We hire out welding equipment and repair it in our own workshops.
Customers ask for a benchtop tilting rotary positioner that turns pipe, tube and bar under a fixed torch.

1. We need 300 a year. Aim for a unit cost of 1,500 US dollars.
2. It must carry 50 kg with the spindle upright. With the spindle level it must carry 25 kg, centred 100 mm ahead of the chuck face.
3. Speed is 0 to 6 rpm, both ways, with work up to 25 N m out of balance. From 0.5 rpm up, the set speed should hold within 10% as the heavy side goes round.
4. One person sets the tilt from level to upright without tools. Repeatable positions are no more than 45 degrees apart.
5. Tube of 50 mm outside diameter must pass right through the machine.
6. It takes our standard 200 mm three-jaw scroll chuck, type K11-200: back recess 165 x 5 mm, three M10 threads on a 180 mm circle, bore 65 mm.
7. It returns 200 A of welding current from the turning work without harm to the bearings.
8. The welder starts and stops it with a foot switch on the floor beside a 900 mm bench, or lets it run continuously.
9. Supply is one 110 V single-phase outlet.
10. Bench space is 500 mm wide and 550 mm deep, with 600 mm of height at any tilt. This excludes the foot switch, cables and work.
11. Two people lift it: 75 kg at most.
12. It bolts down with M12 bolts and can be levelled on an uneven bench.
13. It works among grinding dust and spatter.
14. Our workshop must be able to change the drive within an hour, with hand tools and with the chuck in place.

---

**What the loads ask**

With the spindle level, the 25 kg hangs well ahead of the tilt axis. If the chuck face is 199 mm ahead of that axis, the lever is 299 mm and the moment is 25 x 9.81 x 0.299 = 73 N m. Upright, 50 kg on a spindle 111 mm off the axis gives 54 N m. I estimate that the empty head adds at most 48 N m. That makes 121 N m, and I size the tilt lock for 135. The turning load is 25 N m at up to 6 rpm.

**Where the tilt axis goes**

A tilt axis through the spindle would take the work's weight off the lock when upright. The side plates would then have to rise to spindle height, where the gearbox and the controls belong. I put the axis 111 mm lower, so the plates end at 283 mm above the bench. The underside of the gearbox's frame is at 306 mm, just above them.

The height limit caps the pivot at 600 - 318 = 282 mm. With the jaws fully open, their outer ends swing at 318 mm from the axis. With the axis 217 mm up, the highest point is 535 mm.

A powered tilt needs a second gear motor and its control, and the cost aim speaks against it. I use a hand-set head with a 20 mm index pin, 70 mm from the axis. The pin sees 135 / 0.070 = 1.9 kN, only 6 MPa in shear. Holes every 15 degrees would overlap, because their centres would be 18 mm apart. At 30 degrees 16 mm of plate is left between them, so I take four positions.

While the pin is out, a star knob holds the head. It presses a brass tip on the left cheek and pushes the right cheek against a friction lining. At 1.9 kN of thrust the lining gives 1.9 x 0.4 x 58 = 44 N m and the tip about 16. Together that is 60 N m against 48 for the empty head. It does not hold a loaded head.

Two polyurethane buffers end the travel. At about 800 N/mm, a 25 J fall of the empty head compresses one by 8 mm of its 25.

The head turns on two screwed-in trunnions in bronze bushes and is free to slide along them, so welding errors in width cannot bind it. A thrust washer and the friction screw leave 0.3 mm of end play.

**A 60 mm hole through everything**

I bore the spindle 60 mm, so that 50 mm tube has 5 mm all round for bow and old weld beads. The spindle is turned from heavy C45 tube and runs in two tapered roller bearings, 75 x 115 x 25. The bore decides their size, not the load.

Separate housings in the front and rear walls would depend on how the welded head comes out. I put both outer rings in one turned sleeve that passes through both walls, with a lip seal at each end. A lock nut sets the preload through the gear wheel's hub.

**Getting 6 rpm past the hole**

A worm gearbox with a 60 mm hollow shaft is far larger than this torque needs. I take a stock 40-size worm gear motor, 100:1 and 1,800 rpm, and set it beside the head. A 3:1 spur stage brings it to 6 rpm.

The gearbox needs 136 mm between centres to clear the head. A plain pair at 3:1 would then need a 102-tooth wheel, 208 mm across. With an idler the module 2 train is 22, 24 and 66 teeth, and the wheel is 136 mm across.

Torque at the table is 0.64 x 300 x 0.42 = 81 N m, three times the need. The current limit allows 123 N m, which puts 1.9 kN on the teeth. On 20 mm of face that is about 140 MPa of bending in the pinion, so the gears are C45 with induction-hardened teeth. The idler's stud takes both tooth forces, 3.7 kN. A welded boss brings its support to 14 mm from the middle of the gear, which gives 130 MPa in the 16 mm stud. With an efficiency below one half I expect the worm to hold the table, so there is no brake.

The motor hangs down. Laid outward, it would make the machine about 590 mm wide.

**Current and cables**

A sprung copper-graphite brush, rated 250 A, runs on the bare back of the faceplate. Its holder stands on 6 mm of phenolic laminate, which keeps the return path off the head. The brush's two leads share a lug, and a loose lug that touched the head would draw part of the current through the bearings. So it is screwed to an insulated 250 A socket, which sits in a 3 mm plate welded upright on the top cover and faces backward. The brush track starts at 99 mm radius, just outside the chuck screws' counterbores.

The control box tilts with the head. On the stand, the motor cable would flex at every tilt. Here it crosses inside the head between two glands, and only the mains cord, the welding lead and the foot switch's conduit move. From the box to the floor the conduit needs 0.32 + 0.9 = 1.2 m. It is 3 m long, which leaves 1.8 m to place the switch; the model shows the spare length coiled on the bench. The drive regulates the motor's back EMF, which needs no speed sensor. Two relays reverse the motor.

**Making 300 a year**

Patterns for a cast head would have to be paid for by 300 machines a year. I weld stand and head from laser-cut S235: 12 mm walls, 8 mm cheeks and 8 mm side plates, located by tabs. Bearing and gear seats are milled or reamed after welding.

The base is a 4 mm folded tray, 440 x 260 x 27, with tapped blocks in the corners for four M10 x 40 levelling screws. A flat 20 mm plate would weigh 18 kg against about 5 and take the machine to 78 kg. Spindle, sleeve, faceplate and shafts are turned. Chuck, gear motor, bearings, brush and foot switch are bought.

**Assembly and repair**

The bearings go onto the spindle and into the sleeve at the bench press, and this cartridge bolts into the head. The head is lowered between the plates and the trunnions are screwed in. The gear motor, idler, pinion and guard follow, then faceplate and chuck, the brush and the return socket on their cover, and the control box.

To change the drive, the fitter takes off the guard, idler and pinion, undoes the screw at the front end of the pinion shaft and draws the shaft out backward. With its four M6 screws out and its cable disconnected, the gear motor then comes free with the table in place.

**Check against the brief**

1. Cost: not costed. Hand tilt, a stock gear motor and laser-cut weldments serve it, but parts and labour must be added up against the 1,500 dollars before release.
2. Payload: the index pin carries it by calculation. The load is 121 N m; even 135 puts only 6 MPa of shear on the pin, and C45 yields in shear above 150. The rest of the load path is to be tested with a proof load.
3. Speed and torque: met, 6 rpm and 81 N m. Holding speed within 10%: to be tested.
4. Tilt: 0 to 90 degrees in steps of 30, without tools, but only with the chuck empty. Missed for a loaded chuck until step 1 below is done.
5. Through passage: met, 60 mm. With the spindle upright, only 93 mm is free between its lower end and the base, so long tube needs the level position.
6. Chuck: met; the faceplate has the spigot and the three holes.
7. Welding return: the current is met by the 250 A rating of brush and socket. The bearings are not insulated, so it is to be tested that no stray current passes them.
8. Foot switch and continuous running: both met. The 3 m conduit reaches the floor with 1.8 m to spare.
9. Supply: met, 110 V and 165 W.
10. Space: met. It is 436 mm wide, sweeps about 480 mm of depth and reaches 535 mm at the worst tilt.
11. Mass: 65 kg, an estimate until one is weighed.
12. Bench: met, with 13 mm holes for the bolts and an M10 levelling screw beside each. A screw lifts its corner by up to 10 mm before its head comes down to the bolt's washer.
13. Dust and spatter: gears and electronics are covered, but the gear guard has an open 18 mm grease port, which needs a plug, and a gap at the spindle's end. The brush and its bare track lie open to spatter. To be tested with both.
14. Drive change: possible with the chuck on. The hour is to be tested.

There is no separate stop button; either toggle at off stops the motor.

**What to do next**

The model that follows has neither of these changes yet. Both hold up its release.

1. Tilt: a loaded head falls when the pin is pulled, so add a hand-cranked, self-locking worm gear that holds 220 N m; 50 kg put on upright and cranked down to level asks 50 x 9.81 x 0.299 + 48 = 195. Work out its cost, mass and room; 10 kg and 64 mm of width are left.
2. Stop: add a latching emergency-stop button that cuts the motor's supply, since a hurried hand can push a toggle past off. Unlatching it must not restart the chuck. Work out the circuit on the drive board that keeps the motor off until it is started anew, and the button's place and wiring in the box.

design.py (build123d, millimetres) builds the pieces and their assembly, and ends with product, the parts list, where each made piece names the folder of its shop programs. Its other words: bodies: what moves as one, the first standing still; joins: how the copies of a body hold; joints: a tree, each at 0 in the pose drawn; after: joints that move first; holds_by: the pair that keeps a setting, or hand, or load; stops: copies that meet at the end of a range; couples: gears, screws, belts and cables; followers: pushed along until they touch; springs: their two ends; cables: drawn only; order: each copy with the way it comes from, and how far; show: about six seconds of the product at work; comes_out: pulls right out; carries: the load of its use; yearly: how many are made in a year; spec: the ratings, loads, sizes and flows of such a product; turn: leaves its place by turning; drives: what moves each axis; tools: tool points with their payload; unit: two parts of one bought reducer or screw. Part 1 of 4:

FILE: design.py
"""Benchtop tilting welding positioner with a hollow spindle and a 200 mm three-jaw chuck."""
from math import acos, atan2, cos, degrees, hypot, pi, radians, sin, sqrt, tan

from build123d import *


# ---------------------------------------------------------------- sizes
# Axes
PIVOT_Y, PIVOT_Z = 7, 217
SPINDLE_Z = 328
TILT_RANGE = 90
TABLE_ANGLE = 172  # of the first jaw, from +x, seen from the front
LEAD_IN = 0.5
FINE_PITCH = 1.5
TAB_PLAY = 0.2  # of the laser-cut tabs that locate the plates for welding

# Stand
BASE_W, BASE_L, BASE_H = 260, 440, 27
BASE_T = 4
BENCH_HOLE_D, BENCH_HOLE_X, BENCH_HOLE_Y = 13, 112, 202
LEVEL_THREAD, LEVEL_HOLE_X, LEVEL_SCREW_L = 10, 92, 40
BLOCK_W, BLOCK_L = 40, 20
SEAM_GAP = 0.2
PLATE_T, PLATE_GAP = 8, 164
PLATE_FOOT = BASE_H - PIVOT_Z
PLATE_TOP = 66  # the cable glands clear it while the head sinks into a buffer
PLATE_CORNERS = [  # y and z from the pivot, corner radius
    (-156, PLATE_FOOT, 0), (107, PLATE_FOOT, 0), (-12, -89, 15), (34, -65, 5),
    (34, PLATE_TOP, 30), (-57, PLATE_TOP, 12),  # the top two
    (-130, -41, 3)]
FOOT_TAB_YS, FOOT_TAB_L, FOOT_TAB_H = (-110, 60), 40, 3.5  # from the pivot
INDEX_R, INDEX_D, INDEX_STEP = 70, 20, 30
INDEX_ANGLE = 225  # of the pin, from +y
CLAMP_DROP, CLAMP_THREAD = 42, 10
CLAMP_PAD_D, CLAMP_PAD_T = 24, 2
CLAMP_TIP_D, CLAMP_TIP_L, CLAMP_TIP_OUT = 7, 4, 1
FRICTION_R, FRICTION_ANGLE, FRICTION_THREAD, FRICTION_THREAD_L = 58, 200, 20, 25
FRICTION_AF, FRICTION_HEAD_H, LINING_D, LINING_T, LINING_SUNK = 24, 10, 15, 3, 2
LEVEL_STOP_R, UPRIGHT_STOP_R = 80, 107  # lever arms of the two buffers
BUFFER_D, BUFFER_L, BUFFER_SOLE, STOP_THREAD, STOP_STUD_L = 25, 25, 3, 12, 35
STOP_BLOCK, STOP_OFFSET, STOP_FREE = 25, 14, 10  # its edge; from the plate to its thread; from it to the buffer
TUBE_W, TUBE_H, TUBE_R = 30, 50, 5
TUBE_WALL, TUBE_VENT_D = 3, 4
TUBE_YS = (-102, 29)
BEAD_LEG, LONG_BEAD, SHORT_BEAD = 5.5, 36, 18
PLATE_STITCH_YS, TUBE_STITCH_XS = range(-130, 96, 75), (-58, 0, 58)
PIVOT_D, PIVOT_THREAD, JOURNAL_L = 20, 24, 12.5
PIVOT_AF, PIVOT_HEAD_H, PIVOT_DIMPLE_D, PIVOT_DIMPLE_L = 30, 13, 10, 8
PIVOT_WASHER_D, PIVOT_WASHER_T = 37, 4  # ISO 8738
BUSH_D, BUSH_FLANGE_D, BUSH_FLANGE_T, THRUST_WASHER_T = 24, 36, 1.2, 1.5
PIN_L, PIN_THREAD, PIN_THREAD_L, PIN_TAPER_L, PIN_TIP_D = 24, 10, 15, 4.5, 17.4
BALL_D, BALL_FLAT = 40, 17
STAR_D, STAR_T, STAR_HUB_D, STAR_HUB_L, STAR_STUD_L = 48, 13, 25, 15, 21

# Fits, on diameter
SEAT_PLAY, SLIP_PLAY, SPIGOT_PLAY, PIN_PLAY = 0.06, 0.03, 0.1, 0.2
PRESS, BUSH_PLAY = 0.05, 0.1  # the pivot bushes lose half their play when they are pressed in
IDLER_PLAY = 0.04  # its bush is reamed to size once it is pressed in
STUD_PRESS, CUP_PRESS, CONE_PRESS, RING_PRESS = 0.04, 0.03, 0.02, 0.01  # of the idler's stud; of bearings, N7, m5 and k5

# Head
HEAD_W, HEAD_FRONT, HEAD_BACK, HEAD_BOTTOM, HEAD_TOP = 158, -86, 62, 145, 400
WALL_T, CHEEK_T, FLOOR_T = 12, 8, 4
CHEEK_L = HEAD_BACK - HEAD_FRONT - 2 * WALL_T
FRONT_TAB, REAR_TAB, FLOOR_TAB_L = (8, 48), (-20, 60), 30  # the cheeks' tabs, from and to above the pivot
ARM_Z, ARM_TIP_H, STOP_PAD_T = 18, 25, 8  # the left cheek's stop arm, above the pivot
TOOLING_HOLE_D, TOOLING_PCD = 6.6, 172  # they hold the welded head while its walls are milled
COVER_T, COVER_SCREW_X = 3, 72
COVER_L, COVER_NOTCH_W = HEAD_BACK - HEAD_FRONT, 30  # the notch clears the flange of the bearing housing
COVER_SCREW_Y = (HEAD_BACK - HEAD_FRONT - WALL_T) / 2
GLAND_THREAD, LEFT_GLAND, RIGHT_GLAND = 16, (-20, 301), (28, 298)  # y and z

# Spindle, in two tapered roller bearings 32015 in one housing
BORE_D = 60
BEARING_ID, BEARING_OD, BEARING_W = 75, 115, 25
SEAL_ID, SEAL_W, SEAL_SUNK = 85, 12, 1
HOUSING_D, HOUSING_FLANGE_D, HOUSING_FLANGE_T = 123, 146, 8
HOUSING_SEAT_L, HOUSING_SHOULDER_D, HOUSING_PCD = 39, 107, 135
SPOT_FACE_D, SPOT_FACE_L = 148, 0.5  # squares the flange to the bore after welding
HOUSING_OUT = HOUSING_FLANGE_T - SPOT_FACE_L
HOUSING_L = HEAD_BACK - HEAD_FRONT + 2 * HOUSING_OUT
HOUSING_WAIST_D, HOUSING_LAND, HOUSING_RAMP = 120.5, 42, 5
NIPPLE_THREAD, NIPPLE_THREAD_L, NIPPLE_H = 6, 5, 10  # DIN 71412 A
BEARING_IN = HOUSING_SEAT_L - BEARING_W - HOUSING_OUT  # from the head's face to the bearing's
NOSE_D, NOSE_T, NOSE_PCD, NOSE_RECESS = 116, 11, 98, 4
WHEEL_SEAT_D, NUT_THREAD, NUT_PITCH, NUT_D, NUT_T = 74, 70, 2, 92, 15
NUT_SCREW_Z, NUT_SCREW_L, NUT_SCREW_ANGLE, SPINDLE_END = 11, 10, 135, 104
NUT_TRAVEL = 1.5  # the rear cone slides so far past its place, for the nut to set the preload
WAIST_D, WAIST_RAMP, SEAT_L = 74.6, 2, BEARING_W + 4
WHEEL_KEY = (10, 6, 22, 3.7)  # width, height, length, depth in the shaft: DIN 6885-3

# Table and chuck
TABLE_D, TABLE_T, TABLE_BACK, TABLE_CHAMFER = 250, 15, -102, 2.5
CHUCK_D, CHUCK_L, CHUCK_BORE = 200, 75, 65
CHUCK_RECESS_D, CHUCK_RECESS_L, CHUCK_PCD, CHUCK_SCREW_ANGLE = 165, 5, 180, 30  # K11-200 back
TABLE_SPIGOT_L, TABLE_SCREW_SEAT = 4, 10.5
JAW_W, JAW_L, JAW_OPEN, JAW_FOOT = 21, 83, 25, 44
JAW_STEPS = ((30, 42), (57, 27), (JAW_L, 13))  # end from the tip, height over the face
JAW_CROWN = 2  # the risers are round, to grip in a bore
JAW_RIB_Z, JAW_RIB_H, JAW_RIB_W = 55, 8, 4
SOCKET_Z, SOCKET_D, SOCKET_SQUARE, OILER_R, OILER_D = 25, 32, 12, 50, 10
SCROLL_ID, SCROLL_OD, SCROLL_PITCH, SCROLL_TOOTH_H = 82, 162, 10, 4
BEVEL_TEETH, BEVEL_PINION_TEETH = 60, 10

# Spur stage
MODULE, WHEEL_TEETH, IDLER_TEETH, PINION_TEETH, BACKLASH = 2, 66, 24, 22, 0.08  # two meshes and the bush leave the table 0.35 degrees
GEAR_ANGLE = 12  # of the line of centres
IDLER_S = MODULE * (WHEEL_TEETH + IDLER_TEETH) / 2
PINION_S = IDLER_S + MODULE * (IDLER_TEETH + PINION_TEETH) / 2
GEAR_Y, WHEEL_W, PINION_W = 87, 18, 20
WHEEL_WEB_Y, WHEEL_RECESS_D = 88, 112
STUD_D, STUD_COLLAR_D, IDLER_BOSS_D, IDLER_BOSS_L = 16, 22, 26, 11
CORNER_R, KEYWAY_R = 0.8, 0.5  # of the hardened wheels
IDLER_BUSH_D, IDLER_BUSH_L, IDLER_BUSH_EDGE = 20, 22, 0.3
GREASE_GROOVE_D, GREASE_GROOVE_W, GREASE_HOLE_D = 17, 3, 2.5
CLIP_GROOVE_D, CLIP_GROOVE_W, CLIP_T = 12, 1.35, 1.3  # DIN 6799
SHAFT_D, SHAFT_COLLAR_D, PINION_HUB_D, PINION_LEAD_IN = 20, 25, 26.5, 0.3
SHAFT_BEARING_OD, SHAFT_BEARING_W, SHAFT_BEARING_Y = 42, 12, 49  # 6004
OUTPUT_KEY, PINION_KEY = (6, 6, 50, 3.5), (6, 6, 25, 3.5)  # DIN 6885-1
END_WASHER_D, END_WASHER_T = 26, 3
ADAPTER_D, ADAPTER_SPIGOT_D, ADAPTER_BORE = 88, 52, 36
SHAFT_BEARING_GAP = 1  # under the 6004's outer ring: the gearbox's own bearings locate the shaft

# Gear guard
GUARD_R = 75.5
GUARD_SMALL_R, GUARD_T, GUARD_H, GUARD_HOLE_D, GUARD_PORT_D = 45, 1.5, 45, 66, 18
PILLARS = ((98, 38), (98, -38), (171, 0))  # along and across the line of centres

# Gear motor: NMRV040 case, 90 mm motor
GEARBOX_Y, WORM_X, WORM_RATIO = -23, 40, 100
CASE_HALF, CASE_REACH, CASE_W = 50, 71.5, 71
OUTPUT_D, OUTPUT_L, FLANGE_W, FLANGE_PCD, FLANGE_SPIGOT_D, COVER_SCREW_PCD = 18, 78, 73, 75, 60, 79
FLANGE_THREAD_L = 8
MOTOR_D, MOTOR_TOP, SHIELD_L, SHELL_L, END_COVER_L, BRUSH_CAP_DROP = 90, 71, 15, 105, 47, 22
SHELL_BORE, MAGNET_BORE, MAGNET_ARC, MAGNET_INSET = 80, 62, 120, 18  # the shell is the magnets' yoke
MOTOR_NM, MOTOR_RPM, MOTOR_AMPS, LIMIT_AMPS, GEAR_EFFICIENCY = 0.64, 1800, 1.7, 2.6, 0.42
RATIO = WORM_RATIO * WHEEL_TEETH / PINION_TEETH
RATED_TORQUE = MOTOR_NM * RATIO * GEAR_EFFICIENCY
TOP_SPEED, PAYLOAD = MOTOR_RPM * 6 / RATIO, 50  # degrees a second; kg

# Earth brush
INSULATOR_W, INSULATOR_T, INSULATOR_BACK = 78, 6, 10
INSULATOR_L, HOLDER_SCREW_YS = 92, (-30, 10)
INSULATOR_SCREWS = [(-20, 36), (20, 36), (-29, -30), (29, -30)]  # the front pair
HOLDER_W, HOLDER_H, HOLDER_FRONT, HOLDER_BACK = 37, 44, -93, -57
BRUSH_W, BRUSH_H, BRUSH_L, BRUSH_Z = 32, 20, 64, 437
ABUTMENT_Y, ABUTMENT_W, ABUTMENT_H, ABUTMENT_SCREW_AT = -7, 24, 40, (-4.5, 3.5)
SPRING_D, SPRING_WIRE, SPRING_COILS, SPRING_FREE = 20, 1.5, 7, 58
SPRING_L = ABUTMENT_Y - TABLE_BACK - BRUSH_L
RETURN_AT, RETURN_THREAD, RETURN_END, RETURN_NUT_H, LUG_T = (-47, 40, 427), 24, 18, 6, 2  # the welding return's socket; its end is the lug's seat

# Control box; its own x points to the machine's front, its z to the panel
BOX_X, BOX_Y, BOX_Z = -94, 26, 330
BOX_W, BOX_H, BOX_DEPTH, BOX_T = 206, 140, 96, 1.5
BOX_LIP = 14
PANEL_SCREWS = [(x, y) for x in (-95, 0, 95) for y in (-62, 62)]
TOGGLES, KNOB_AT, FUSE_AT = ((51, 29.5), (51, -29.5)), (0, 0), (-53, 0)
TOGGLE_THREAD, POT_THREAD, FUSE_THREAD = 12, 10, 12
BOX_SCREWS = [(x, y) for x in (-9, 81) for y in (-5, 48)]
BOX_SPACER_D, BOX_SPACER_L = 14, -BOX_X - HEAD_W / 2
BOX_GLAND_AT, BOX_GLAND_HOLE = (BOX_Y - LEFT_GLAND[0], LEFT_GLAND[1] - BOX_Z), 25
EARTH_AT, PANEL_STUD_AT = (-82, -44), (-45, -38)
INLET_AT = (35, 62)  # y and z on the rear wall; at full tilt the plug hangs beside the base
INLET_CUTOUT, INLET_SCREW_PITCH = (28, 20), 40  # IEC 60320 C14
CONDUIT_AT, CONDUIT_D, CONDUIT_THREAD, CONDUIT_HOLE, CONDUIT_THROAT = (-10, 57), 15, 16, 16.4, 6
BOARD_W, BOARD_H, BOARD_T, BOARD_AT, STANDOFF_L = 158, 110, 1.6, (19, 0), 10
BOARD_NOTCH_W, BOARD_NOTCH_TOP, BOARD_NOTCH_R = 26, -17, 2  # round the motor cable
BOARD_HOLES = [(x, y) for x in (-74, 0, 74) for y in (-50, 50)] + [(-74, -4), (74, 4)]
RELAYS, RELAY_PIN_HOLE = ((24, 17.5), (24, -5.25)), 2.5
RELAY_PINS = [(8.35, -8.3), (8.35, 8.3), *[(x, y) for x in (2.25, -3.65, -8.35) for y in (-5, 5)]]  # Finder 96.12 socket
POWER_PITCH, SIGNAL_PITCH, SPEED_PITCH, MAINS_VOLTS = 7.62, 5.08, 3.81, 110
TERMINALS = {  # x, y, turn, poles, pitch: no two are alike, and mains, knob and isolated 12 V each have a pitch of their own
    "mains": (-72, 31, 90, 2, POWER_PITCH), "motor": (-1, -38, 0, 3, POWER_PITCH), "speed": (-55, 48, 0, 3, SPEED_PITCH),
    "mode": (72, 35, 90, 3, SIGNAL_PITCH), "pedal": (72, 17, 90, 2, SIGNAL_PITCH), "direction": (72, -14, 90, 4, SIGNAL_PITCH)}
PLUG_H, CONTACT = 22, (2.8, 3, 19)

# Foot switch; its own y runs from the mouth to the back
PEDAL_AT, PEDAL_TURN = (-481, -204), -28
COIL_AT, COIL_R, COIL_TURNS, COIL_PITCH, COIL_START = (-337, 119), 130, 3, 18, -36  # the spare conduit, as it lies on the bench
HOOD_MOUTH, HOOD_REAR = (75, 68, 110, 44, 122), (67, 60, 88, 43, 100)  # foot, shoulder, its height, roof, its height
HOOD_L, HOOD_T = 122, 3.5
PEDAL_L, PEDAL_SOLE_T, SWITCH_CASE_W, SWITCH_CASE_H, SWITCH_CASE_FRONT = 195, 7, 84, 43, 132
TREADLE_FRONT, TREADLE_HINGE, TREADLE_HINGE_Z, TREADLE_TOP, TREADLE_SWING = 30, 112, 29, 37, 10
HOOD_RIBS, HOOD_BAY_W, HOOD_BAY_L = ((50, 2), (82, 9)), 62, 4  # each rib's place and height
TREAD_RIBS, TREAD_PITCH, TREAD_ANGLE = (11, 23, *[32] * 7), 9, 25  # their lengths, from the front
PEDAL_SPRING_Y, LID_TOP, LID_TOP_W, HEEL_L = 72, (97, 90), 70, 14
BUTTON_D, BUTTON_L, BUTTON_COLLAR_D, BUTTON_COLLAR_T, BUTTON_PLAY = 3, 7, 5, 1, 0.1  # of its microswitch
BUTTON_PRESS, BUTTON_TRAVEL = 1.6, 2.2  # by the treadle, and to its own end; it switches at 1.2

# Wires and cables of 0.75, 0.34, 3 x 0.75 and 16 mm2
POWER_WIRE, SIGNAL_WIRE, MOTOR_CABLE, BRUSH_LEAD = 2.2, 1.6, 7, 6.5

# ISO metric fasteners
PITCH = {3: 0.5, 4: 0.7, 5: 0.8, 6: 1, 8: 1.25, 10: 1.5, 12: 1.75, 16: 2}
CAP_HEAD = {3: (5.5, 2.5), 5: (8.5, 4), 6: (10, 5), 8: (13, 6), 10: (16, 8)}  # diameter, key
PAN_HEAD = {3: (5.6, 2.4), 4: (8, 3.1), 5: (9.5, 3.7)}  # diameter, height
CLEARANCE = {3: 3.4, 4: 4.5, 5: 5.5, 6: 6.6, 8: 9, 10: 11}
SUNK_HEAD_D = 11.2  # ISO 10642 M5
CLINCH_HOLE, STANDOFF_HOLE, STUD_HOLE = 5.4, 4.2, 4
TOOTHED_T, M4_NUT_H = 0.6, 3.2

ON_FLOOR = (Align.CENTER, Align.CENTER, Align.MIN)
HANGING = (Align.CENTER, Align.CENTER, Align.MAX)
CUT = Mode.SUBTRACT


# ---------------------------------------------------------------- sketches and cutters
def polar(r, angle):
    return r * cos(radians(angle)), r * sin(radians(angle))


def circle_of(diameter, count, start=0):
    return [polar(diameter / 2, start + 360 * k / count) for k in range(count)]


def on_gear_line(along, across=0):
    """x and z from the spindle."""
    return polar(hypot(along, across), GEAR_ANGLE + degrees(atan2(across, along)))


def outline(corners, plane=Plane.XY):
    """A polygon; a third number rounds that corner."""
    if sum(a[0] * b[1] - a[1] * b[0] for a, b in zip(corners, [*corners[1:], corners[0]])) < 0:
        corners = corners[::-1]
    with BuildSketch() as sketch:
        Polygon(*[c[:2] for c in corners], align=None)
        for x, y, radius in (c for c in corners if len(c) == 3 and c[2]):
            fillet(sketch.vertices().sort_by_distance((x, y, 0))[0], radius)
    return plane * sketch.sketch


def half_section(*runs):
    """Runs of (diameter, z), to be revolved about Z."""
    return outline([(d / 2, z) for run in runs for d, z in run], Plane.XZ)


def sleeve_section(bore, outside, low, high, edge=0.0):
    if not edge:
        return half_section([(bore, low), (outside, low), (outside, high), (bore, high)])
    return half_section(chamfered(outside, low, high, edge), chamfered(bore, low, high, -edge)[::-1])


def chamfered(d, low, high, edge=LEAD_IN):
    """A diameter with a chamfer at each end; a negative edge gives a bore."""
    return [(d - 2 * edge, low), (d, low + abs(edge)), (d, high - abs(edge)), (d - 2 * edge, high)]


def drill_point(d):
    return d / 2 / tan(radians(59))


def tapped_hole(d, depth):
    """The room of a blind thread, down from z = 0, with three pitches of drilled hole under it."""
    core, drilled = d - PITCH[d], depth + 3 * PITCH[d]
    with BuildPart() as hole:
        revolve(half_section([(0, 0), (d, 0), (d, -depth), (core, -depth), (core, -drilled), (0, -drilled - drill_point(core))]), Axis.Z)
    return hole.part


def reamed_hole(d, length):
    """The room of a through hole with a lead-in at z = 0."""
    with BuildPart() as hole:
        revolve(half_section([(0, 0), (d + 2 * LEAD_IN, 0), (d, LEAD_IN), (d, length), (0, length)]), Axis.Z)
    return hole.part


def channel(width, height, t, plane, lip=0):
    """Section of a sheet folded to a U with an inner radius of one thickness; lips turn in at the top."""
    w = width / 2
    outer = [(w, 0, 2 * t), (w, height, 2 * t), (w - lip, height, 0)] if lip else [(w, 0, 2 * t), (w, height, 0)]
    inner = [(w - lip, height - t, 0), (w - t, height - t, t), (w - t, t, t)] if lip else [(w - t, height, 0), (w - t, t, t)]
    right = outer + inner
    return outline(right + [(-x, y, r) for x, y, r in right[::-1]], plane)


def belt_shape(big, small, span):
    """Two circles on the x axis and the tangents between them."""
    turn = degrees(acos((big - small) / span))
    (ax, ay), (bx, by) = polar(big, turn), polar(small, turn)
    with BuildSketch() as sketch:
        with BuildLine():
            ThreePointArc((ax, ay), (-big, 0), (ax, -ay))
            Line((ax, -ay), (span + bx, -by))
            ThreePointArc((span + bx, -by), (span + small, 0), (span + bx, by))
            Line((span + bx, by), (ax, ay))
        make_face()
    return sketch.sketch


def gear_outline(teeth):
    """Involute teeth of 20 degrees, the first on +x."""
    pitch_r = MODULE * teeth / 2
    base_r, root_r, tip_r = pitch_r * cos(radians(20)), pitch_r - 1.25 * MODULE, pitch_r + MODULE

    def half_angle(r):
        pressure = acos(min(base_r / r, 1))
        return degrees((pi * MODULE / 2 - BACKLASH) / 2 / pitch_r + tan(radians(20)) - radians(20) - tan(pressure) + pressure)

    radii = [root_r + (tip_r - root_r) * k / 6 for k in range(7)]
    with BuildSketch() as sketch:
        with BuildLine():
            for k in range(teeth):
                middle, step = 360 * k / teeth, 360 / teeth
                rising = [polar(r, middle - half_angle(r)) for r in radii]
                falling = [polar(r, middle + half_angle(r)) for r in radii[::-1]]
                Spline(rising)
                ThreePointArc(rising[-1], polar(tip_r, middle), falling[0])
                Spline(falling)
                ThreePointArc(falling[-1], polar(root_r, middle + step / 2), polar(root_r, middle + step - half_angle(root_r)))
        make_face()
    return sketch.sketch


def hub_keyway_reach(bore, key):
    return bore / 2 + key[1] - key[3] + 0.3


def hub_keyway(bore, key):
    with BuildSketch() as sketch:
        RectangleRounded(hub_keyway_reach(bore, key), key[0], KEYWAY_R, align=(Align.MIN, Align.CENTER))
    return sketch.sketch


def rim(part, d, z):
    """The circular edge of that diameter and height."""
    return min(part.edges().filter_by(GeomType.CIRCLE), key=lambda edge: abs(2 * edge.radius - d) + abs(edge.arc_center.Z - z))


def shaft_keyway(d, key, low, high):
    """The floor of a keyway on the +x side, round at both ends."""
    with BuildSketch(Plane.YZ.offset(d / 2 - key[3])) as sketch:
        with Locations((0, (low + high) / 2)):
            SlotOverall(high - low, key[0], rotation=90)
    return sketch.sketch


# ---------------------------------------------------------------- stand
def base_slots():
    """They take the side plates' tabs."""
    with BuildSketch() as slots:
        with Locations(*[(0, -PIVOT_Y - y) for y in FOOT_TAB_YS]), GridLocations(PLATE_GAP + PLATE_T, 0, 2, 1):
            Rectangle(PLATE_T + TAB_PLAY, FOOT_TAB_L + TAB_PLAY)
    return slots.sketch


def make_base():
    """A folded tray, drawn open side up."""
    flat_w, flat_l = BASE_W - 4 * BASE_T, BASE_L - 4 * BASE_T
    with BuildPart() as base:
        extrude(channel(BASE_W, BASE_H, BASE_T, Plane.XZ), flat_l / 2, both=True)
        extrude(channel(BASE_L, BASE_H, BASE_T, Plane.YZ), flat_w / 2, both=True)
        with BuildSketch(Plane.XY.offset(2 * BASE_T)):  # the skirts run on to the corner seams
            with GridLocations(BASE_W - BASE_T, 0, 2, 1):
                Rectangle(BASE_T, BASE_L - 2 * BASE_T - 2 * SEAM_GAP)
            with GridLocations(0, BASE_L - BASE_T, 1, 2):
                Rectangle(BASE_W - 2 * BASE_T - 2 * SEAM_GAP, BASE_T)
        extrude(amount=BASE_H - 2 * BASE_T)
        with GridLocations(2 * BENCH_HOLE_X, 2 * BENCH_HOLE_Y, 2, 2):
            Hole(BENCH_HOLE_D / 2)
        with GridLocations(2 * LEVEL_HOLE_X, 2 * BENCH_HOLE_Y, 2, 2):
            Hole(CLEARANCE[LEVEL_THREAD] / 2)
        extrude(base_slots(), BASE_T, mode=CUT)
    return base.part


BLOCK_H, BLOCK_HOLE_X = BASE_H - BASE_T, (BENCH_HOLE_X - LEVEL_HOLE_X) / 2


def make_corner_block():
    """Fills the tray under a bench bolt and a levelling screw."""
    with BuildPart() as block:
        Box(BLOCK_W, BLOCK_L, BLOCK_H, align=ON_FLOOR)
        with Locations((BLOCK_HOLE_X, 0)):
            Hole(BENCH_HOLE_D / 2)
        with Locations((-BLOCK_HOLE_X, 0)):
            Hole(LEVEL_THREAD / 2)
    return block.part


INDEX_HOLES = [polar(INDEX_R, INDEX_ANGLE - tilt) for tilt in range(0, TILT_RANGE + 1, INDEX_STEP)]
FRICTION_AT = polar(FRICTION_R, FRICTION_ANGLE)


def side_plate():
    with BuildPart() as plate:
        with BuildSketch():
            add(outline(PLATE_CORNERS))
            with Locations(*[(y, PLATE_FOOT) for y in FOOT_TAB_YS]):
                Rectangle(FOOT_TAB_L, 2 * FOOT_TAB_H)
        extrude(amount=PLATE_T)
        Hole(PIVOT_THREAD / 2)
    return plate.part


def make_left_plate():
    with BuildPart() as plate:
        add(side_plate())
        with Locations(*INDEX_HOLES):
            add(reamed_hole(INDEX_D, PLATE_T), mode=CUT)
        with Locations((0, -CLAMP_DROP)):
            Hole(CLAMP_THREAD / 2)
    return plate.part


def make_clamp_pad():
    """Lengthens the star knob's thread on the inner side of the left plate."""
    with BuildPart() as pad:
        Cylinder(CLAMP_PAD_D / 2, CLAMP_PAD_T, align=ON_FLOOR)
        Hole(CLAMP_THREAD / 2)
    return pad.part


def make_right_plate():
    with BuildPart() as plate:
        add(side_plate())
        with Locations(FRICTION_AT):
            Hole(FRICTION_THREAD / 2)
    return plate.part


def make_stop_block():
    """Carries a buffer; its -x face is welded to the inner side of the left plate."""
    with BuildPart() as block:
        with Locations((STOP_BLOCK / 2 - STOP_OFFSET, 0)):
            Box(STOP_BLOCK, STOP_BLOCK, STOP_BLOCK, align=HANGING)
        Hole(STOP_THREAD / 2)
    return block.part


def make_buffer():
    """About 800 N/mm: the empty head's fall of 25 J takes a third of its length, a fall with 25 kg of work under half."""
    with BuildPart() as buffer:
        Cylinder(BUFFER_D / 2, BUFFER_L, align=HANGING)
        fillet(buffer.edges().group_by(Axis.Z)[-1], 2)
    return buffer.part


def make_stop_screw():
    """The buffer is bonded to its head; it is set so that the pin slides in while the empty head rests on it."""
    with BuildPart() as screw:
        revolve(half_section(shank(STOP_THREAD, STOP_STUD_L), [(BUFFER_D, 0), (BUFFER_D, BUFFER_SOLE), (0, BUFFER_SOLE)]), Axis.Z)
    return screw.part


def make_cross_tube():
    with BuildPart() as tube:
        with BuildSketch(Plane.YZ):
            RectangleRounded(TUBE_W, TUBE_H, TUBE_R)
            RectangleRounded(TUBE_W - 2 * TUBE_WALL, TUBE_H - 2 * TUBE_WALL, TUBE_R - TUBE_WALL, mode=CUT)
        extrude(amount=PLATE_GAP / 2, both=True)
        with BuildSketch(Plane.XZ):
            Circle(TUBE_VENT_D / 2)
        extrude(amount=-TUBE_W, mode=CUT)
    return tube.part


def make_bead(length):
    """A rippled fillet weld along z, in the corner between +x and +y."""
    ripples = round(length / 4.5)
    crest = [(BEAD_LEG - 0.4 * (k % 2), (k / ripples - 1) * (length / 2 - 3)) for k in range(2 * ripples + 1)]
    with BuildPart() as bead:
        with BuildSketch(Plane.XZ):
            with BuildLine():
                Spline((0, -length / 2), *crest, (0, length / 2))
                Line((0, length / 2), (0, -length / 2))
            make_face()
        revolve(axis=Axis.Z, revolution_arc=90)
    return bead.part


def make_corner_bead():
    """The weld that closes a corner of the base, ground to its faces; x and y run out from the flat top."""
    fold = 2 * BASE_T
    with BuildPart() as bead:
        extrude(outline([(0, 0), (fold, 0), (fold, fold, BASE_T), (0, fold)]), -BASE_H)
        for plane in (Plane.XZ, Plane.YZ):
            extrude(outline([(-1, 0), (fold, 0, fold), (fold, -BASE_H), (-1, -BASE_H)], plane), fold, both=True, mode=Mode.INTERSECT)
        extrude(outline([(0, 0), (fold, 0), (fold, BASE_T - SEAM_GAP), (BASE_T - SEAM_GAP, BASE_T - SEAM_GAP), (BASE_T - SEAM_GAP, fold),
                         (0, fold)], Plane.XY.offset(-fold)), -BASE_H, mode=CUT)
    return bead.part


BUSH_L = BUSH_FLANGE_T + CHEEK_T - 0.5
BUSH_OUTSIDE = [(BUSH_FLANGE_D, 0), (BUSH_FLANGE_D, BUSH_FLANGE_T), (BUSH_D + PRESS, BUSH_FLANGE_T), (BUSH_D + PRESS, BUSH_L - LEAD_IN),
                (BUSH_D + PRESS - 2 * LEAD_IN, BUSH_L)]
BUSH_INSIDE = chamfered(PIVOT_D, 0, BUSH_L, -LEAD_IN)


def make_pivot_bush():
    with BuildPart() as bush:
        revolve(half_section(BUSH_OUTSIDE, BUSH_INSIDE[::-1]), Axis.Z)
    return bush.part


def threaded_end(d, pitch, root, length):
    """A thread that stands on a shoulder at z = root: relief, major diameter, chamfer."""
    relief_d, relief_l = d - 1.5 * pitch, 2 * pitch
    return [(relief_d, root), (relief_d, root + relief_l), (d, root + relief_l), (d, root + length - pitch * 0.75),
            (relief_d, root + length)]


PIVOT_THREAD_L = PIVOT_WASHER_T + PLATE_T - 0.3
PIVOT_CROWN = [(PIVOT_AF - 1, -PIVOT_HEAD_H), (PIVOT_AF + 6, 2 - PIVOT_HEAD_H)]
PIVOT_SHANK = [*threaded_end(PIVOT_THREAD, FINE_PITCH, 0, PIVOT_THREAD_L), (PIVOT_D - BUSH_PLAY, PIVOT_THREAD_L),
               *chamfered(PIVOT_D - BUSH_PLAY, 0, PIVOT_THREAD_L + JOURNAL_L, 1)[2:]]


def make_pivot_bolt():
    """Screwed tight into a side plate; its plain end is a trunnion, on which the head turns and is free to slide."""
    with BuildPart() as bolt:
        with BuildSketch():
            RegularPolygon(PIVOT_AF / 2, 6, major_radius=False)
        extrude(amount=-PIVOT_HEAD_H)
        revolve(half_section([(0, -PIVOT_HEAD_H)], PIVOT_CROWN, [(PIVOT_CROWN[-1][0], 0), (0, 0)]), Axis.Z, mode=Mode.INTERSECT)
        revolve(half_section([(0, 0)], PIVOT_SHANK, [(0, PIVOT_SHANK[-1][1])]), Axis.Z)
        floor = PIVOT_DIMPLE_L - PIVOT_HEAD_H
        revolve(half_section([(0, -PIVOT_HEAD_H), (PIVOT_DIMPLE_D, -PIVOT_HEAD_H), (PIVOT_DIMPLE_D, floor),
                              (0, floor + drill_point(PIVOT_DIMPLE_D))]), Axis.Z, mode=CUT)
    return bolt.part


FRICTION_SHANK = threaded_end(FRICTION_THREAD, FINE_PITCH, 0, FRICTION_THREAD_L)


def make_friction_screw():
    """Takes the star knob's thrust on the right cheek, and is set to leave the head 0.3 of end play.

    3 N m on the knob give 1.9 kN: the lining then holds 44 N m and the brass tip 16, against 48 for the empty head.
    """
    with BuildPart() as screw:
        extrude(hex_socket(FRICTION_AF, 0), -FRICTION_HEAD_H)
        revolve(half_section([(0, 0)], FRICTION_SHANK, [(0, FRICTION_THREAD_L)]), Axis.Z)
        with Locations((0, 0, FRICTION_THREAD_L)):
            Cylinder(LINING_D / 2, LINING_SUNK, align=HANGING, mode=CUT)
    return screw.part


def make_friction_lining():
    with BuildPart() as lining:
        Cylinder((LINING_D - SPIGOT_PLAY) / 2, LINING_T, align=ON_FLOOR)
    return lining.part


PIN_OUTSIDE = [(PIN_TIP_D, -PIN_L), (INDEX_D - PIN_PLAY, PIN_TAPER_L - PIN_L), (INDEX_D - PIN_PLAY, 0),
               *threaded_end(PIN_THREAD, PITCH[PIN_THREAD], 0, PIN_THREAD_L)]


def make_index_pin():
    with BuildPart() as pin:
        revolve(half_section([(0, -PIN_L)], PIN_OUTSIDE, [(0, PIN_THREAD_L)]), Axis.Z)
    return pin.part


def make_ball_knob():
    with BuildPart() as knob:
        with Locations((0, 0, BALL_FLAT)):
            Sphere(BALL_D / 2)
        split(bisect_by=Plane.XY)
        Cylinder(PIN_THREAD / 2, PIN_THREAD_L + 3, align=ON_FLOOR, mode=CUT)
    return knob.part


def make_star_knob():
    with BuildPart() as knob:
        Cylinder(STAR_HUB_D / 2, STAR_HUB_L, align=ON_FLOOR)
        with BuildSketch(Plane.XY.offset(STAR_HUB_L)) as star:
            Circle(STAR_D / 2)
            with PolarLocations(34, 5, 36):
                Circle(15.5, mode=CUT)
            fillet(star.vertices(), 3)
        extrude(amount=STAR_T)
        fillet(knob.edges().group_by(Axis.Z)[-1], 2)
        fillet(knob.edges().group_by(Axis.Z)[0], 2)
        Cylinder(CLAMP_THREAD / 2, STAR_HUB_L, align=ON_FLOOR, mode=CUT)
    return knob.part


def make_star_stud():
    end = CLAMP_TIP_OUT - STAR_STUD_L
    with BuildPart() as stud:
        revolve(half_section([(0, end)], chamfered(CLAMP_THREAD, end, 0, 1)[:2], [(CLAMP_THREAD, STAR_HUB_L), (0, STAR_HUB_L)]), Axis.Z)
        with Locations((0, 0, -STAR_STUD_L)):
            Cylinder(CLAMP_TIP_D / 2, CLAMP_TIP_L, align=ON_FLOOR, mode=CUT)
    return stud.part


def make_clamp_tip():
    """Brass, so that it doesn't score the cheek."""
    with BuildPart() as tip:
        Cylinder(CLAMP_TIP_D / 2, CLAMP_TIP_L, align=ON_FLOOR)
    return tip.part


# ---------------------------------------------------------------- head
WALL_TOP, WALL_BOTTOM = HEAD_TOP - SPINDLE_Z, HEAD_BOTTOM - SPINDLE_Z
HOUSING_HOLES, TOOLING_HOLES = circle_of(HOUSING_PCD, 4, 45), circle_of(TOOLING_PCD, 2, 135)
PINION_AT, IDLER_AT = on_gear_line(PINION_S), on_gear_line(IDLER_S)
ADAPTER_HOLES = circle_of(FLANGE_PCD, 4, 45)
COVER_THREAD_L = 14


def wall_blank(tab):
    """Front or rear wall of the head, about the spindle, notched for the cheeks' tabs."""
    low, high = (z + PIVOT_Z - SPINDLE_Z for z in tab)
    with BuildPart() as wall:
        with BuildSketch():
            add(outline([(-HEAD_W / 2, WALL_BOTTOM), (HEAD_W / 2, WALL_BOTTOM), (HEAD_W / 2, WALL_TOP), (-HEAD_W / 2, WALL_TOP)]))
            with Locations((0, (low + high) / 2)), GridLocations(HEAD_W, 0, 2, 1):
                Rectangle(2 * CHEEK_T, high - low + TAB_PLAY, mode=CUT)
        extrude(amount=WALL_T)
        Hole(HOUSING_D / 2)
        with Locations(*TOOLING_HOLES):
            Hole(TOOLING_HOLE_D / 2)
        with Locations(*[Location((x, WALL_TOP, WALL_T / 2), (-90, 0, 0)) for x in (-COVER_SCREW_X, COVER_SCREW_X)]):
            add(tapped_hole(6, COVER_THREAD_L), mode=CUT)
    return wall.part


def make_front_plate():
    with BuildPart() as plate:
        add(wall_blank(FRONT_TAB))
        with Locations((0, 0, WALL_T)):
            Cylinder(SPOT_FACE_D / 2, 2 * SPOT_FACE_L, mode=CUT)
        with Locations(*HOUSING_HOLES):
            Hole(3)
    return plate.part


def make_rear_plate():
    """Its ear carries idler, gearbox and guard."""
    with BuildPart() as plate:
        add(wall_blank(REAR_TAB))
        with BuildSketch():
            add(belt_shape(GUARD_R, GUARD_SMALL_R, PINION_S), rotation=GEAR_ANGLE)
            with Locations((HEAD_W / 2, WALL_TOP)):
                Rectangle(HEAD_W, HEAD_W, align=(Align.MIN, Align.MAX), mode=Mode.INTERSECT)
        extrude(amount=WALL_T)
        with Locations(PINION_AT):
            Hole(ADAPTER_SPIGOT_D / 2)
            with Locations(*ADAPTER_HOLES):
                Hole(CLEARANCE[6] / 2)
        with Locations(IDLER_AT):
            Hole(STUD_D / 2)
        with Locations(*[on_gear_line(*p) for p in PILLARS]):
            Hole(2.5)
    return plate.part


def from_pivot(y, z):
    return y - PIVOT_Y, z - PIVOT_Z


CHEEK_CORNERS = [from_pivot(y, z) for y, z in ((HEAD_FRONT + WALL_T, HEAD_BOTTOM), (HEAD_BACK - WALL_T, HEAD_BOTTOM),
                                               (HEAD_BACK - WALL_T, HEAD_TOP), (HEAD_FRONT + WALL_T, HEAD_TOP))]
BOX_FIXINGS = [from_pivot(BOX_Y - x, BOX_Z + y) for x, y in BOX_SCREWS]
HEAD_MIDDLE = (HEAD_FRONT + HEAD_BACK) / 2


def cheek_outline():
    """With a tab for each wall, and a notch for the floor's."""
    with BuildSketch() as cheek:
        add(outline(CHEEK_CORNERS))
        for y, (low, high) in ((HEAD_FRONT + WALL_T, FRONT_TAB), (HEAD_BACK - WALL_T, REAR_TAB)):
            with Locations((y - PIVOT_Y, (low + high) / 2)):
                Rectangle(2 * WALL_T, high - low)
        with Locations(from_pivot(HEAD_MIDDLE, HEAD_BOTTOM)):
            Rectangle(FLOOR_TAB_L + TAB_PLAY, 2 * FLOOR_T, mode=CUT)
    return cheek.sketch


def make_left_cheek():
    """Takes the pivot, the index pin, the box and the cable gland; its rear tab runs on as the stop arm."""
    root, tip = HEAD_BACK - PIVOT_Y, UPRIGHT_STOP_R + BUFFER_D / 2
    with BuildPart() as cheek:
        with BuildSketch():
            add(cheek_outline())
            add(outline([(root, ARM_Z), (tip, ARM_Z), (tip, ARM_Z + ARM_TIP_H, 8), (root, REAR_TAB[1])]))
        extrude(amount=CHEEK_T)
        add(reamed_hole(BUSH_D, CHEEK_T), mode=CUT)
        with Locations(INDEX_HOLES[0]):
            add(reamed_hole(INDEX_D, CHEEK_T), mode=CUT)
        with Locations(*BOX_FIXINGS):
            Hole(3)
        with Locations(from_pivot(*LEFT_GLAND)):
            Hole(GLAND_THREAD / 2)
    return cheek.part


def make_right_cheek():
    """Drawn from its outer face inward, toward -z."""
    with BuildPart() as cheek:
        extrude(cheek_outline(), -CHEEK_T)
        add(reamed_hole(BUSH_D, CHEEK_T), rotation=(180, 0, 0), mode=CUT)
        with Locations(from_pivot(*RIGHT_GLAND)):
            Hole(GLAND_THREAD / 2)
    return cheek.part


def make_head_floor():
    with BuildPart() as floor:
        with BuildSketch():
            Rectangle(HEAD_W - 2 * CHEEK_T, CHEEK_L)
            Rectangle(HEAD_W, FLOOR_TAB_L)
        extrude(amount=FLOOR_T)
    return floor.part


def make_stop_pad():
    """Under the end of the stop arm; it meets the buffer when the spindle is upright."""
    with BuildPart() as pad:
        with BuildSketch():
            RectangleRounded(BUFFER_D, BUFFER_D, 2)
        extrude(amount=STOP_PAD_T)
    return pad.part


def make_idler_boss():
    """Doubles the length of the stud's seat."""
    with BuildPart() as boss:
        revolve(half_section([(STUD_D, 0), (IDLER_BOSS_D, 0), (IDLER_BOSS_D, IDLER_BOSS_L)],
                             chamfered(STUD_D, 0, IDLER_BOSS_L, -LEAD_IN)[:1:-1]), Axis.Z)
    return boss.part


INSULATOR_Y = INSULATOR_BACK - INSULATOR_L / 2
COVER_SCREWS = [(x, y) for x in (-COVER_SCREW_X, COVER_SCREW_X) for y in (-COVER_SCREW_Y, COVER_SCREW_Y)]
INSULATOR_HOLES = [(x, y + INSULATOR_Y - HEAD_MIDDLE) for x, y in INSULATOR_SCREWS]


def make_top_cover():
    with BuildPart() as cover:
        with BuildSketch():
            RectangleRounded(HEAD_W, COVER_L, 1.5)
            with Locations((0, -COVER_L / 2)):
                Rectangle(COVER_NOTCH_W, 2, mode=CUT)
        extrude(amount=COVER_T)
        with Locations(*COVER_SCREWS):
            Hole(CLEARANCE[6] / 2)
        with Locations(*INSULATOR_HOLES):
            Hole(CLEARANCE[5] / 2)
    return cover.part


HOUSING_PILOT_D = HOUSING_D - SPIGOT_PLAY
HOUSING_WAIST = [(HOUSING_PILOT_D, HOUSING_LAND), (HOUSING_WAIST_D, HOUSING_LAND + HOUSING_RAMP),
                 (HOUSING_WAIST_D, HOUSING_L - HOUSING_LAND - HOUSING_RAMP), (HOUSING_PILOT_D, HOUSING_L - HOUSING_LAND)]
HOUSING_OUTSIDE = [*chamfered(HOUSING_FLANGE_D, 0, HOUSING_FLANGE_T), (HOUSING_PILOT_D, HOUSING_FLANGE_T), *HOUSING_WAIST,
                   *chamfered(HOUSING_PILOT_D, 0, HOUSING_L, 1)[2:]]
FRONT_CUP_SEAT = [(BEARING_OD + 1.2, 0), (BEARING_OD - CUP_PRESS, 1), (BEARING_OD - CUP_PRESS, HOUSING_SEAT_L),
                  (HOUSING_SHOULDER_D, HOUSING_SEAT_L)]
REAR_CUP_SEAT = [(d, HOUSING_L - z) for d, z in FRONT_CUP_SEAT[::-1]]
HOUSING_NIPPLE = Location((0, -HOUSING_WAIST_D / 2, HOUSING_L / 2), (90, 0, 0))


def make_bearing_housing():
    """One sleeve through both walls keeps the two cups in line, and shuts the grease in between the seals."""
    with BuildPart() as housing:
        revolve(half_section(HOUSING_OUTSIDE, REAR_CUP_SEAT[::-1], FRONT_CUP_SEAT[::-1]), Axis.Z)
        with Locations(*HOUSING_HOLES):
            Hole(CLEARANCE[6] / 2)
        with Locations(HOUSING_NIPPLE):
            Hole(NIPPLE_THREAD / 2, HOUSING_WAIST_D - HOUSING_SHOULDER_D)
    return housing.part


# Places along the spindle, from its nose
NOSE_Y = TABLE_BACK - NOSE_RECESS
FRONT_SEAT = HEAD_FRONT + BEARING_IN - NOSE_Y
REAR_SEAT_END = HEAD_BACK - BEARING_IN - NOSE_Y
WHEEL_SEAT_END, SPINDLE_L = WHEEL_WEB_Y - NOSE_Y - 6, SPINDLE_END - NOSE_Y
SEAT_D, REAR_SEAT_D = BEARING_ID + CONE_PRESS, BEARING_ID - SLIP_PLAY  # the front cone is pressed on, the rear one slides
WAIST_FROM, WAIST_TO = FRONT_SEAT + SEAT_L, REAR_SEAT_END - SEAT_L
SPINDLE_WAIST = [(SEAT_D, WAIST_FROM), (WAIST_D, WAIST_FROM + WAIST_RAMP), (WAIST_D, WAIST_TO - WAIST_RAMP), (REAR_SEAT_D, WAIST_TO)]
SPINDLE_OUTSIDE = [
    *chamfered(NOSE_D - SPIGOT_PLAY, 0, NOSE_T), (SEAL_ID, NOSE_T), (SEAL_ID, FRONT_SEAT - 2), (SEAL_ID - 1.5, FRONT_SEAT),
    (SEAT_D, FRONT_SEAT), *SPINDLE_WAIST,
    (REAR_SEAT_D, REAR_SEAT_END - NUT_TRAVEL - 1), (WHEEL_SEAT_D - SEAT_PLAY, REAR_SEAT_END - NUT_TRAVEL),
    *chamfered(WHEEL_SEAT_D - SEAT_PLAY, 0, WHEEL_SEAT_END)[2:],
    *threaded_end(NUT_THREAD, NUT_PITCH, WHEEL_SEAT_END, SPINDLE_L - WHEEL_SEAT_END)]
SPINDLE_INSIDE = chamfered(BORE_D, 0, SPINDLE_L, -1)
NOSE_HOLES = circle_of(NOSE_PCD, 6)
WHEEL_KEY_FROM = WHEEL_WEB_Y - NOSE_Y - 0.3 - WHEEL_KEY[2]


def make_spindle():
    with BuildPart() as spindle:
        revolve(half_section(SPINDLE_OUTSIDE, SPINDLE_INSIDE[::-1]), Axis.Z)
        with BuildSketch():
            with Locations(*NOSE_HOLES):
                Circle(4)
        extrude(amount=NOSE_T, mode=CUT)
        # the keyway runs out at the end, so that the key goes in after the wheel
        extrude(shaft_keyway(WHEEL_SEAT_D, WHEEL_KEY, WHEEL_KEY_FROM, SPINDLE_L + WHEEL_KEY[0]), WHEEL_KEY[1], mode=CUT)
    return spindle.part


TABLE_TOP = TABLE_T + TABLE_SPIGOT_L

TABLE_OUTSIDE = [(TABLE_D - 1, 0), (TABLE_D, 0.5), (TABLE_D, TABLE_T - TABLE_CHAMFER), (TABLE_D - 2 * TABLE_CHAMFER, TABLE_T),
                 (CHUCK_RECESS_D - SLIP_PLAY, TABLE_T), *chamfered(CHUCK_RECESS_D - SLIP_PLAY, 0, TABLE_TOP)[2:]]
TABLE_INSIDE = [*chamfered(NOSE_D, 0, NOSE_RECESS, -LEAD_IN)[:2], (NOSE_D, NOSE_RECESS), (CHUCK_BORE, NOSE_RECESS), (CHUCK_BORE, TABLE_TOP)]
CHUCK_HOLES = circle_of(CHUCK_PCD, 3, CHUCK_SCREW_ANGLE)
COUNTERBORE = {8: 15, 10: 17.5}


def make_faceplate():
    """The spigot and the three holes fit the K11-200 back. The brush's track and the chuck's seat stay bare."""
    with BuildPart() as plate:
        revolve(half_section(TABLE_OUTSIDE, TABLE_INSIDE[::-1]), Axis.Z)
        with Locations(*[(x, y, TABLE_TOP) for x, y in NOSE_HOLES]):
            CounterBoreHole(CLEARANCE[8] / 2, COUNTERBORE[8] / 2, TABLE_TOP - TABLE_SCREW_SEAT)
        with Locations(*[Location((x, y, 0), (180, 0, 0)) for x, y in CHUCK_HOLES]):
            CounterBoreHole(CLEARANCE[10] / 2, COUNTERBORE[10] / 2, TABLE_SCREW_SEAT)
    return plate.part


# ---------------------------------------------------------------- spur stage
def tip_d(teeth):
    return MODULE * (teeth + 2)


WHEEL_FROM = HEAD_BACK - BEARING_IN
WHEEL_HUB_L, WHEEL_WEB = GEAR_Y - WHEEL_W / 2 - WHEEL_FROM, WHEEL_WEB_Y - WHEEL_FROM
WHEEL_L = WHEEL_HUB_L + WHEEL_W
WHEEL_OUTSIDE = [(SEAL_ID - 3, 0), (SEAL_ID, 4), (SEAL_ID, WHEEL_HUB_L), (tip_d(WHEEL_TEETH), WHEEL_HUB_L), (tip_d(WHEEL_TEETH), WHEEL_L)]
WHEEL_INSIDE = [*chamfered(WHEEL_SEAT_D, 0, WHEEL_WEB, -LEAD_IN), (WHEEL_RECESS_D, WHEEL_WEB), (WHEEL_RECESS_D, WHEEL_L)]


def make_gear_wheel():
    """Its hub is the rear seal's land; the long lead-in takes it in against the lip."""
    with BuildPart() as wheel:
        extrude(Plane.XY.offset(WHEEL_HUB_L) * gear_outline(WHEEL_TEETH), WHEEL_W)
        revolve(half_section([(0, 0)], WHEEL_OUTSIDE[:3], [(0, WHEEL_HUB_L)]), Axis.Z)
        revolve(half_section([(0, 0)], WHEEL_INSIDE, [(0, WHEEL_L)]), Axis.Z, mode=CUT)
        fillet([rim(wheel, SEAL_ID, WHEEL_HUB_L), rim(wheel, WHEEL_RECESS_D, WHEEL_WEB)], CORNER_R)
        extrude(hub_keyway(WHEEL_SEAT_D, WHEEL_KEY), WHEEL_WEB, mode=CUT)
    return wheel.part


def make_idler():
    with BuildPart() as idler:
        extrude(gear_outline(IDLER_TEETH), PINION_W)
        revolve(half_section([(0, 0)], chamfered(IDLER_BUSH_D, 0, PINION_W, -LEAD_IN), [(0, PINION_W)]), Axis.Z, mode=CUT)
    return idler.part


def make_idler_bush():
    with BuildPart() as bush:
        revolve(sleeve_section(STUD_D, IDLER_BUSH_D + PRESS, 0, IDLER_BUSH_L, IDLER_BUSH_EDGE), Axis.Z)
        with Locations((0, 0, IDLER_BUSH_L / 2)):
            Cylinder(GREASE_GROOVE_D / 2, GREASE_GROOVE_W, mode=CUT)
    return bush.part


STUD_Y = HEAD_BACK + IDLER_BOSS_L
STUD_SEAT_L, STUD_COLLAR_L = IDLER_BOSS_L + WALL_T - 1, GEAR_Y - IDLER_BUSH_L / 2 - 0.1 - STUD_Y
STUD_GROOVE = STUD_COLLAR_L + IDLER_BUSH_L + 0.2
STUD_L = STUD_GROOVE + 4.5
STUD_SEAT = [*chamfered(STUD_D + STUD_PRESS, -STUD_SEAT_L, 0)[:2], (STUD_D + STUD_PRESS, 0), (STUD_COLLAR_D, 0)]
STUD_JOURNAL = [(STUD_COLLAR_D, STUD_COLLAR_L), (STUD_D - IDLER_PLAY, STUD_COLLAR_L), *chamfered(STUD_D - IDLER_PLAY, 0, STUD_L)[2:]]
GREASE_HOLE_Z, STUD_THREAD_L = GEAR_Y - STUD_Y, 8
GREASE_WAY_D, GREASE_WAY_END = NIPPLE_THREAD - PITCH[NIPPLE_THREAD], GREASE_HOLE_Z - GREASE_HOLE_D


def make_idler_stud():
    """Pressed home to its collar. Grease runs from the nipple in its end to the groove in the bush."""
    with BuildPart() as stud:
        revolve(half_section([(0, -STUD_SEAT_L)], STUD_SEAT, STUD_JOURNAL, [(0, STUD_L)]), Axis.Z)
        revolve(sleeve_section(CLIP_GROOVE_D, STUD_D + 1, STUD_GROOVE, STUD_GROOVE + CLIP_GROOVE_W), Axis.Z, mode=CUT)
        revolve(half_section([(0, STUD_L), (NIPPLE_THREAD, STUD_L), (NIPPLE_THREAD, STUD_L - STUD_THREAD_L),
                              (GREASE_WAY_D, STUD_L - STUD_THREAD_L), (GREASE_WAY_D, GREASE_WAY_END),
                              (0, GREASE_WAY_END - drill_point(GREASE_WAY_D))]), Axis.Z, mode=CUT)
        with BuildSketch(Plane.YZ):
            with Locations((0, GREASE_HOLE_Z)):
                Circle(GREASE_HOLE_D / 2)
        extrude(amount=STUD_D, mode=CUT)
    return stud.part


PINION_FROM = SHAFT_BEARING_Y + SHAFT_BEARING_W
PINION_HUB_L = GEAR_Y - PINION_W / 2 - PINION_FROM
PINION_L = PINION_HUB_L + PINION_W
PINION_OUTSIDE = [(PINION_HUB_D, 0), (PINION_HUB_D + 6, 3), (PINION_HUB_D + 6, PINION_HUB_L)]


def make_pinion():
    with BuildPart() as pinion:
        extrude(Plane.XY.offset(PINION_HUB_L) * gear_outline(PINION_TEETH), PINION_W)
        revolve(half_section([(0, 0)], PINION_OUTSIDE, [(0, PINION_HUB_L)]), Axis.Z)
        revolve(half_section([(0, 0)], chamfered(SHAFT_D, 0, PINION_L, -PINION_LEAD_IN), [(0, PINION_L)]), Axis.Z, mode=CUT)
        fillet(rim(pinion, *PINION_OUTSIDE[-1]), CORNER_R)
        extrude(hub_keyway(SHAFT_D, PINION_KEY), PINION_L, mode=CUT)
    return pinion.part


# Places along the pinion shaft, from its front end
SHAFT_Y = GEARBOX_Y - OUTPUT_L / 2 + 1
COLLAR_FROM, COLLAR_TO, SHAFT_L = OUTPUT_L - 1, SHAFT_BEARING_Y - SHAFT_Y, PINION_FROM + PINION_L - 1 - SHAFT_Y
SHAFT_OUTSIDE = [*chamfered(OUTPUT_D - 0.02, 0, COLLAR_FROM)[:2], (OUTPUT_D - 0.02, COLLAR_FROM), (SHAFT_COLLAR_D, COLLAR_FROM),
                 (SHAFT_COLLAR_D, COLLAR_TO),
                 (SHAFT_D + RING_PRESS, COLLAR_TO), (SHAFT_D + RING_PRESS, COLLAR_TO + SHAFT_BEARING_W - 0.5),
                 (SHAFT_D - SLIP_PLAY, COLLAR_TO + SHAFT_BEARING_W), *chamfered(SHAFT_D - SLIP_PLAY, 0, SHAFT_L)[2:]]
OUTPUT_KEY_FROM, PINION_KEY_FROM, SHAFT_THREAD_L = 14, SHAFT_L - 4 - PINION_KEY[2], 15


def make_pinion_shaft():
    """It draws out backward with its bearing, and so frees the gear motor with the table in place."""
    with BuildPart() as shaft:
        revolve(half_section([(0, 0)], SHAFT_OUTSIDE, [(0, SHAFT_L)]), Axis.Z)
        for d, key, start in ((OUTPUT_D, OUTPUT_KEY, OUTPUT_KEY_FROM), (SHAFT_D, PINION_KEY, PINION_KEY_FROM)):
            extrude(shaft_keyway(d, key, start, start + key[2]), key[1], mode=CUT)
        with Locations(Location((0, 0, SHAFT_L)), Rot(180, 0, 0)):
            add(tapped_hole(6, SHAFT_THREAD_L), mode=CUT)
    return shaft.part


def make_end_washer():
    with BuildPart() as washer:
        revolve(sleeve_section(CLEARANCE[6], END_WASHER_D, 0, END_WASHER_T), Axis.Z)
    return washer.part


ADAPTER_Y = GEARBOX_Y + FLANGE_W / 2
ADAPTER_BODY_L, ADAPTER_L = HEAD_BACK - WALL_T - ADAPTER_Y, PINION_FROM - ADAPTER_Y
ADAPTER_SEAT_FLOOR = ADAPTER_L - SHAFT_BEARING_W - SHAFT_BEARING_GAP
ADAPTER_OUTSIDE = [*chamfered(ADAPTER_D, 0, ADAPTER_BODY_L), (ADAPTER_SPIGOT_D - SEAT_PLAY, ADAPTER_BODY_L),
                   *chamfered(ADAPTER_SPIGOT_D - SEAT_PLAY, 0, ADAPTER_L)[2:]]
ADAPTER_INSIDE = [*chamfered(FLANGE_SPIGOT_D, 0, 4, -LEAD_IN)[:2], (FLANGE_SPIGOT_D, 4), (ADAPTER_BORE, 4),
                  (ADAPTER_BORE, ADAPTER_SEAT_FLOOR), (SHAFT_BEARING_OD - RING_PRESS, ADAPTER_SEAT_FLOOR),
                  *chamfered(SHAFT_BEARING_OD - RING_PRESS, 0, ADAPTER_L, -LEAD_IN)[2:]]


def make_gearbox_adapter():
    """The recess and the four holes fit the NMRV040 side flange."""
    with BuildPart() as adapter:
        revolve(half_section(ADAPTER_OUTSIDE, ADAPTER_INSIDE[::-1]), Axis.Z)
        with Locations(*ADAPTER_HOLES):
            Hole(CLEARANCE[6] / 2)
    return adapter.part


GUARD_TURN = degrees(acos((GUARD_R - GUARD_SMALL_R) / PINION_S))  # where the straight runs leave the arcs
GUARD_RUN = sqrt(PINION_S ** 2 - (GUARD_R - GUARD_SMALL_R) ** 2)


def make_guard_band():
    with BuildPart() as band:
        with BuildSketch():
            add(belt_shape(GUARD_R, GUARD_SMALL_R, PINION_S))
            add(belt_shape(GUARD_R - GUARD_T, GUARD_SMALL_R - GUARD_T, PINION_S), mode=CUT)
            with Locations(Rot(0, 0, GUARD_TURN) * Pos(GUARD_R, -GUARD_RUN / 2)):  # the butt seam
                Rectangle(4 * GUARD_T, SEAM_GAP, mode=CUT)
        extrude(amount=GUARD_H)
    return band.part


def make_guard_back():
    with BuildPart() as back:
        extrude(belt_shape(GUARD_R, GUARD_SMALL_R, PINION_S), GUARD_T)
        Hole(GUARD_HOLE_D / 2)
        with Locations((IDLER_S, 0)):  # lets a grease gun's coupler onto the idler's nipple
            Hole(GUARD_PORT_D / 2)
        with Locations(*PILLARS):
            Hole(CLEARANCE[5] / 2)
    return back.part


# ---------------------------------------------------------------- earth brush
INSULATOR_SUNK, HOLDER_SUNK = 0.5, 1  # the holder's screws stay clear of the cover


def make_insulator():
    with BuildPart() as plate:
        Box(INSULATOR_W, INSULATOR_L, INSULATOR_T, align=ON_FLOOR)
        with Locations(*[(x, y, INSULATOR_T) for x, y in INSULATOR_SCREWS]):
            CounterSinkHole(CLEARANCE[5] / 2, SUNK_HEAD_D / 2 + INSULATOR_SUNK, counter_sink_angle=90)
        with Locations(*[Location((0, y, 0), (180, 0, 0)) for y in HOLDER_SCREW_YS]):
            CounterSinkHole(CLEARANCE[5] / 2, SUNK_HEAD_D / 2 + HOLDER_SUNK, counter_sink_angle=90)
    return plate.part


INSULATOR_TOP = HEAD_TOP + COVER_T + INSULATOR_T
BRUSH_RISE = BRUSH_Z - INSULATOR_TOP
RAIL_H = 10
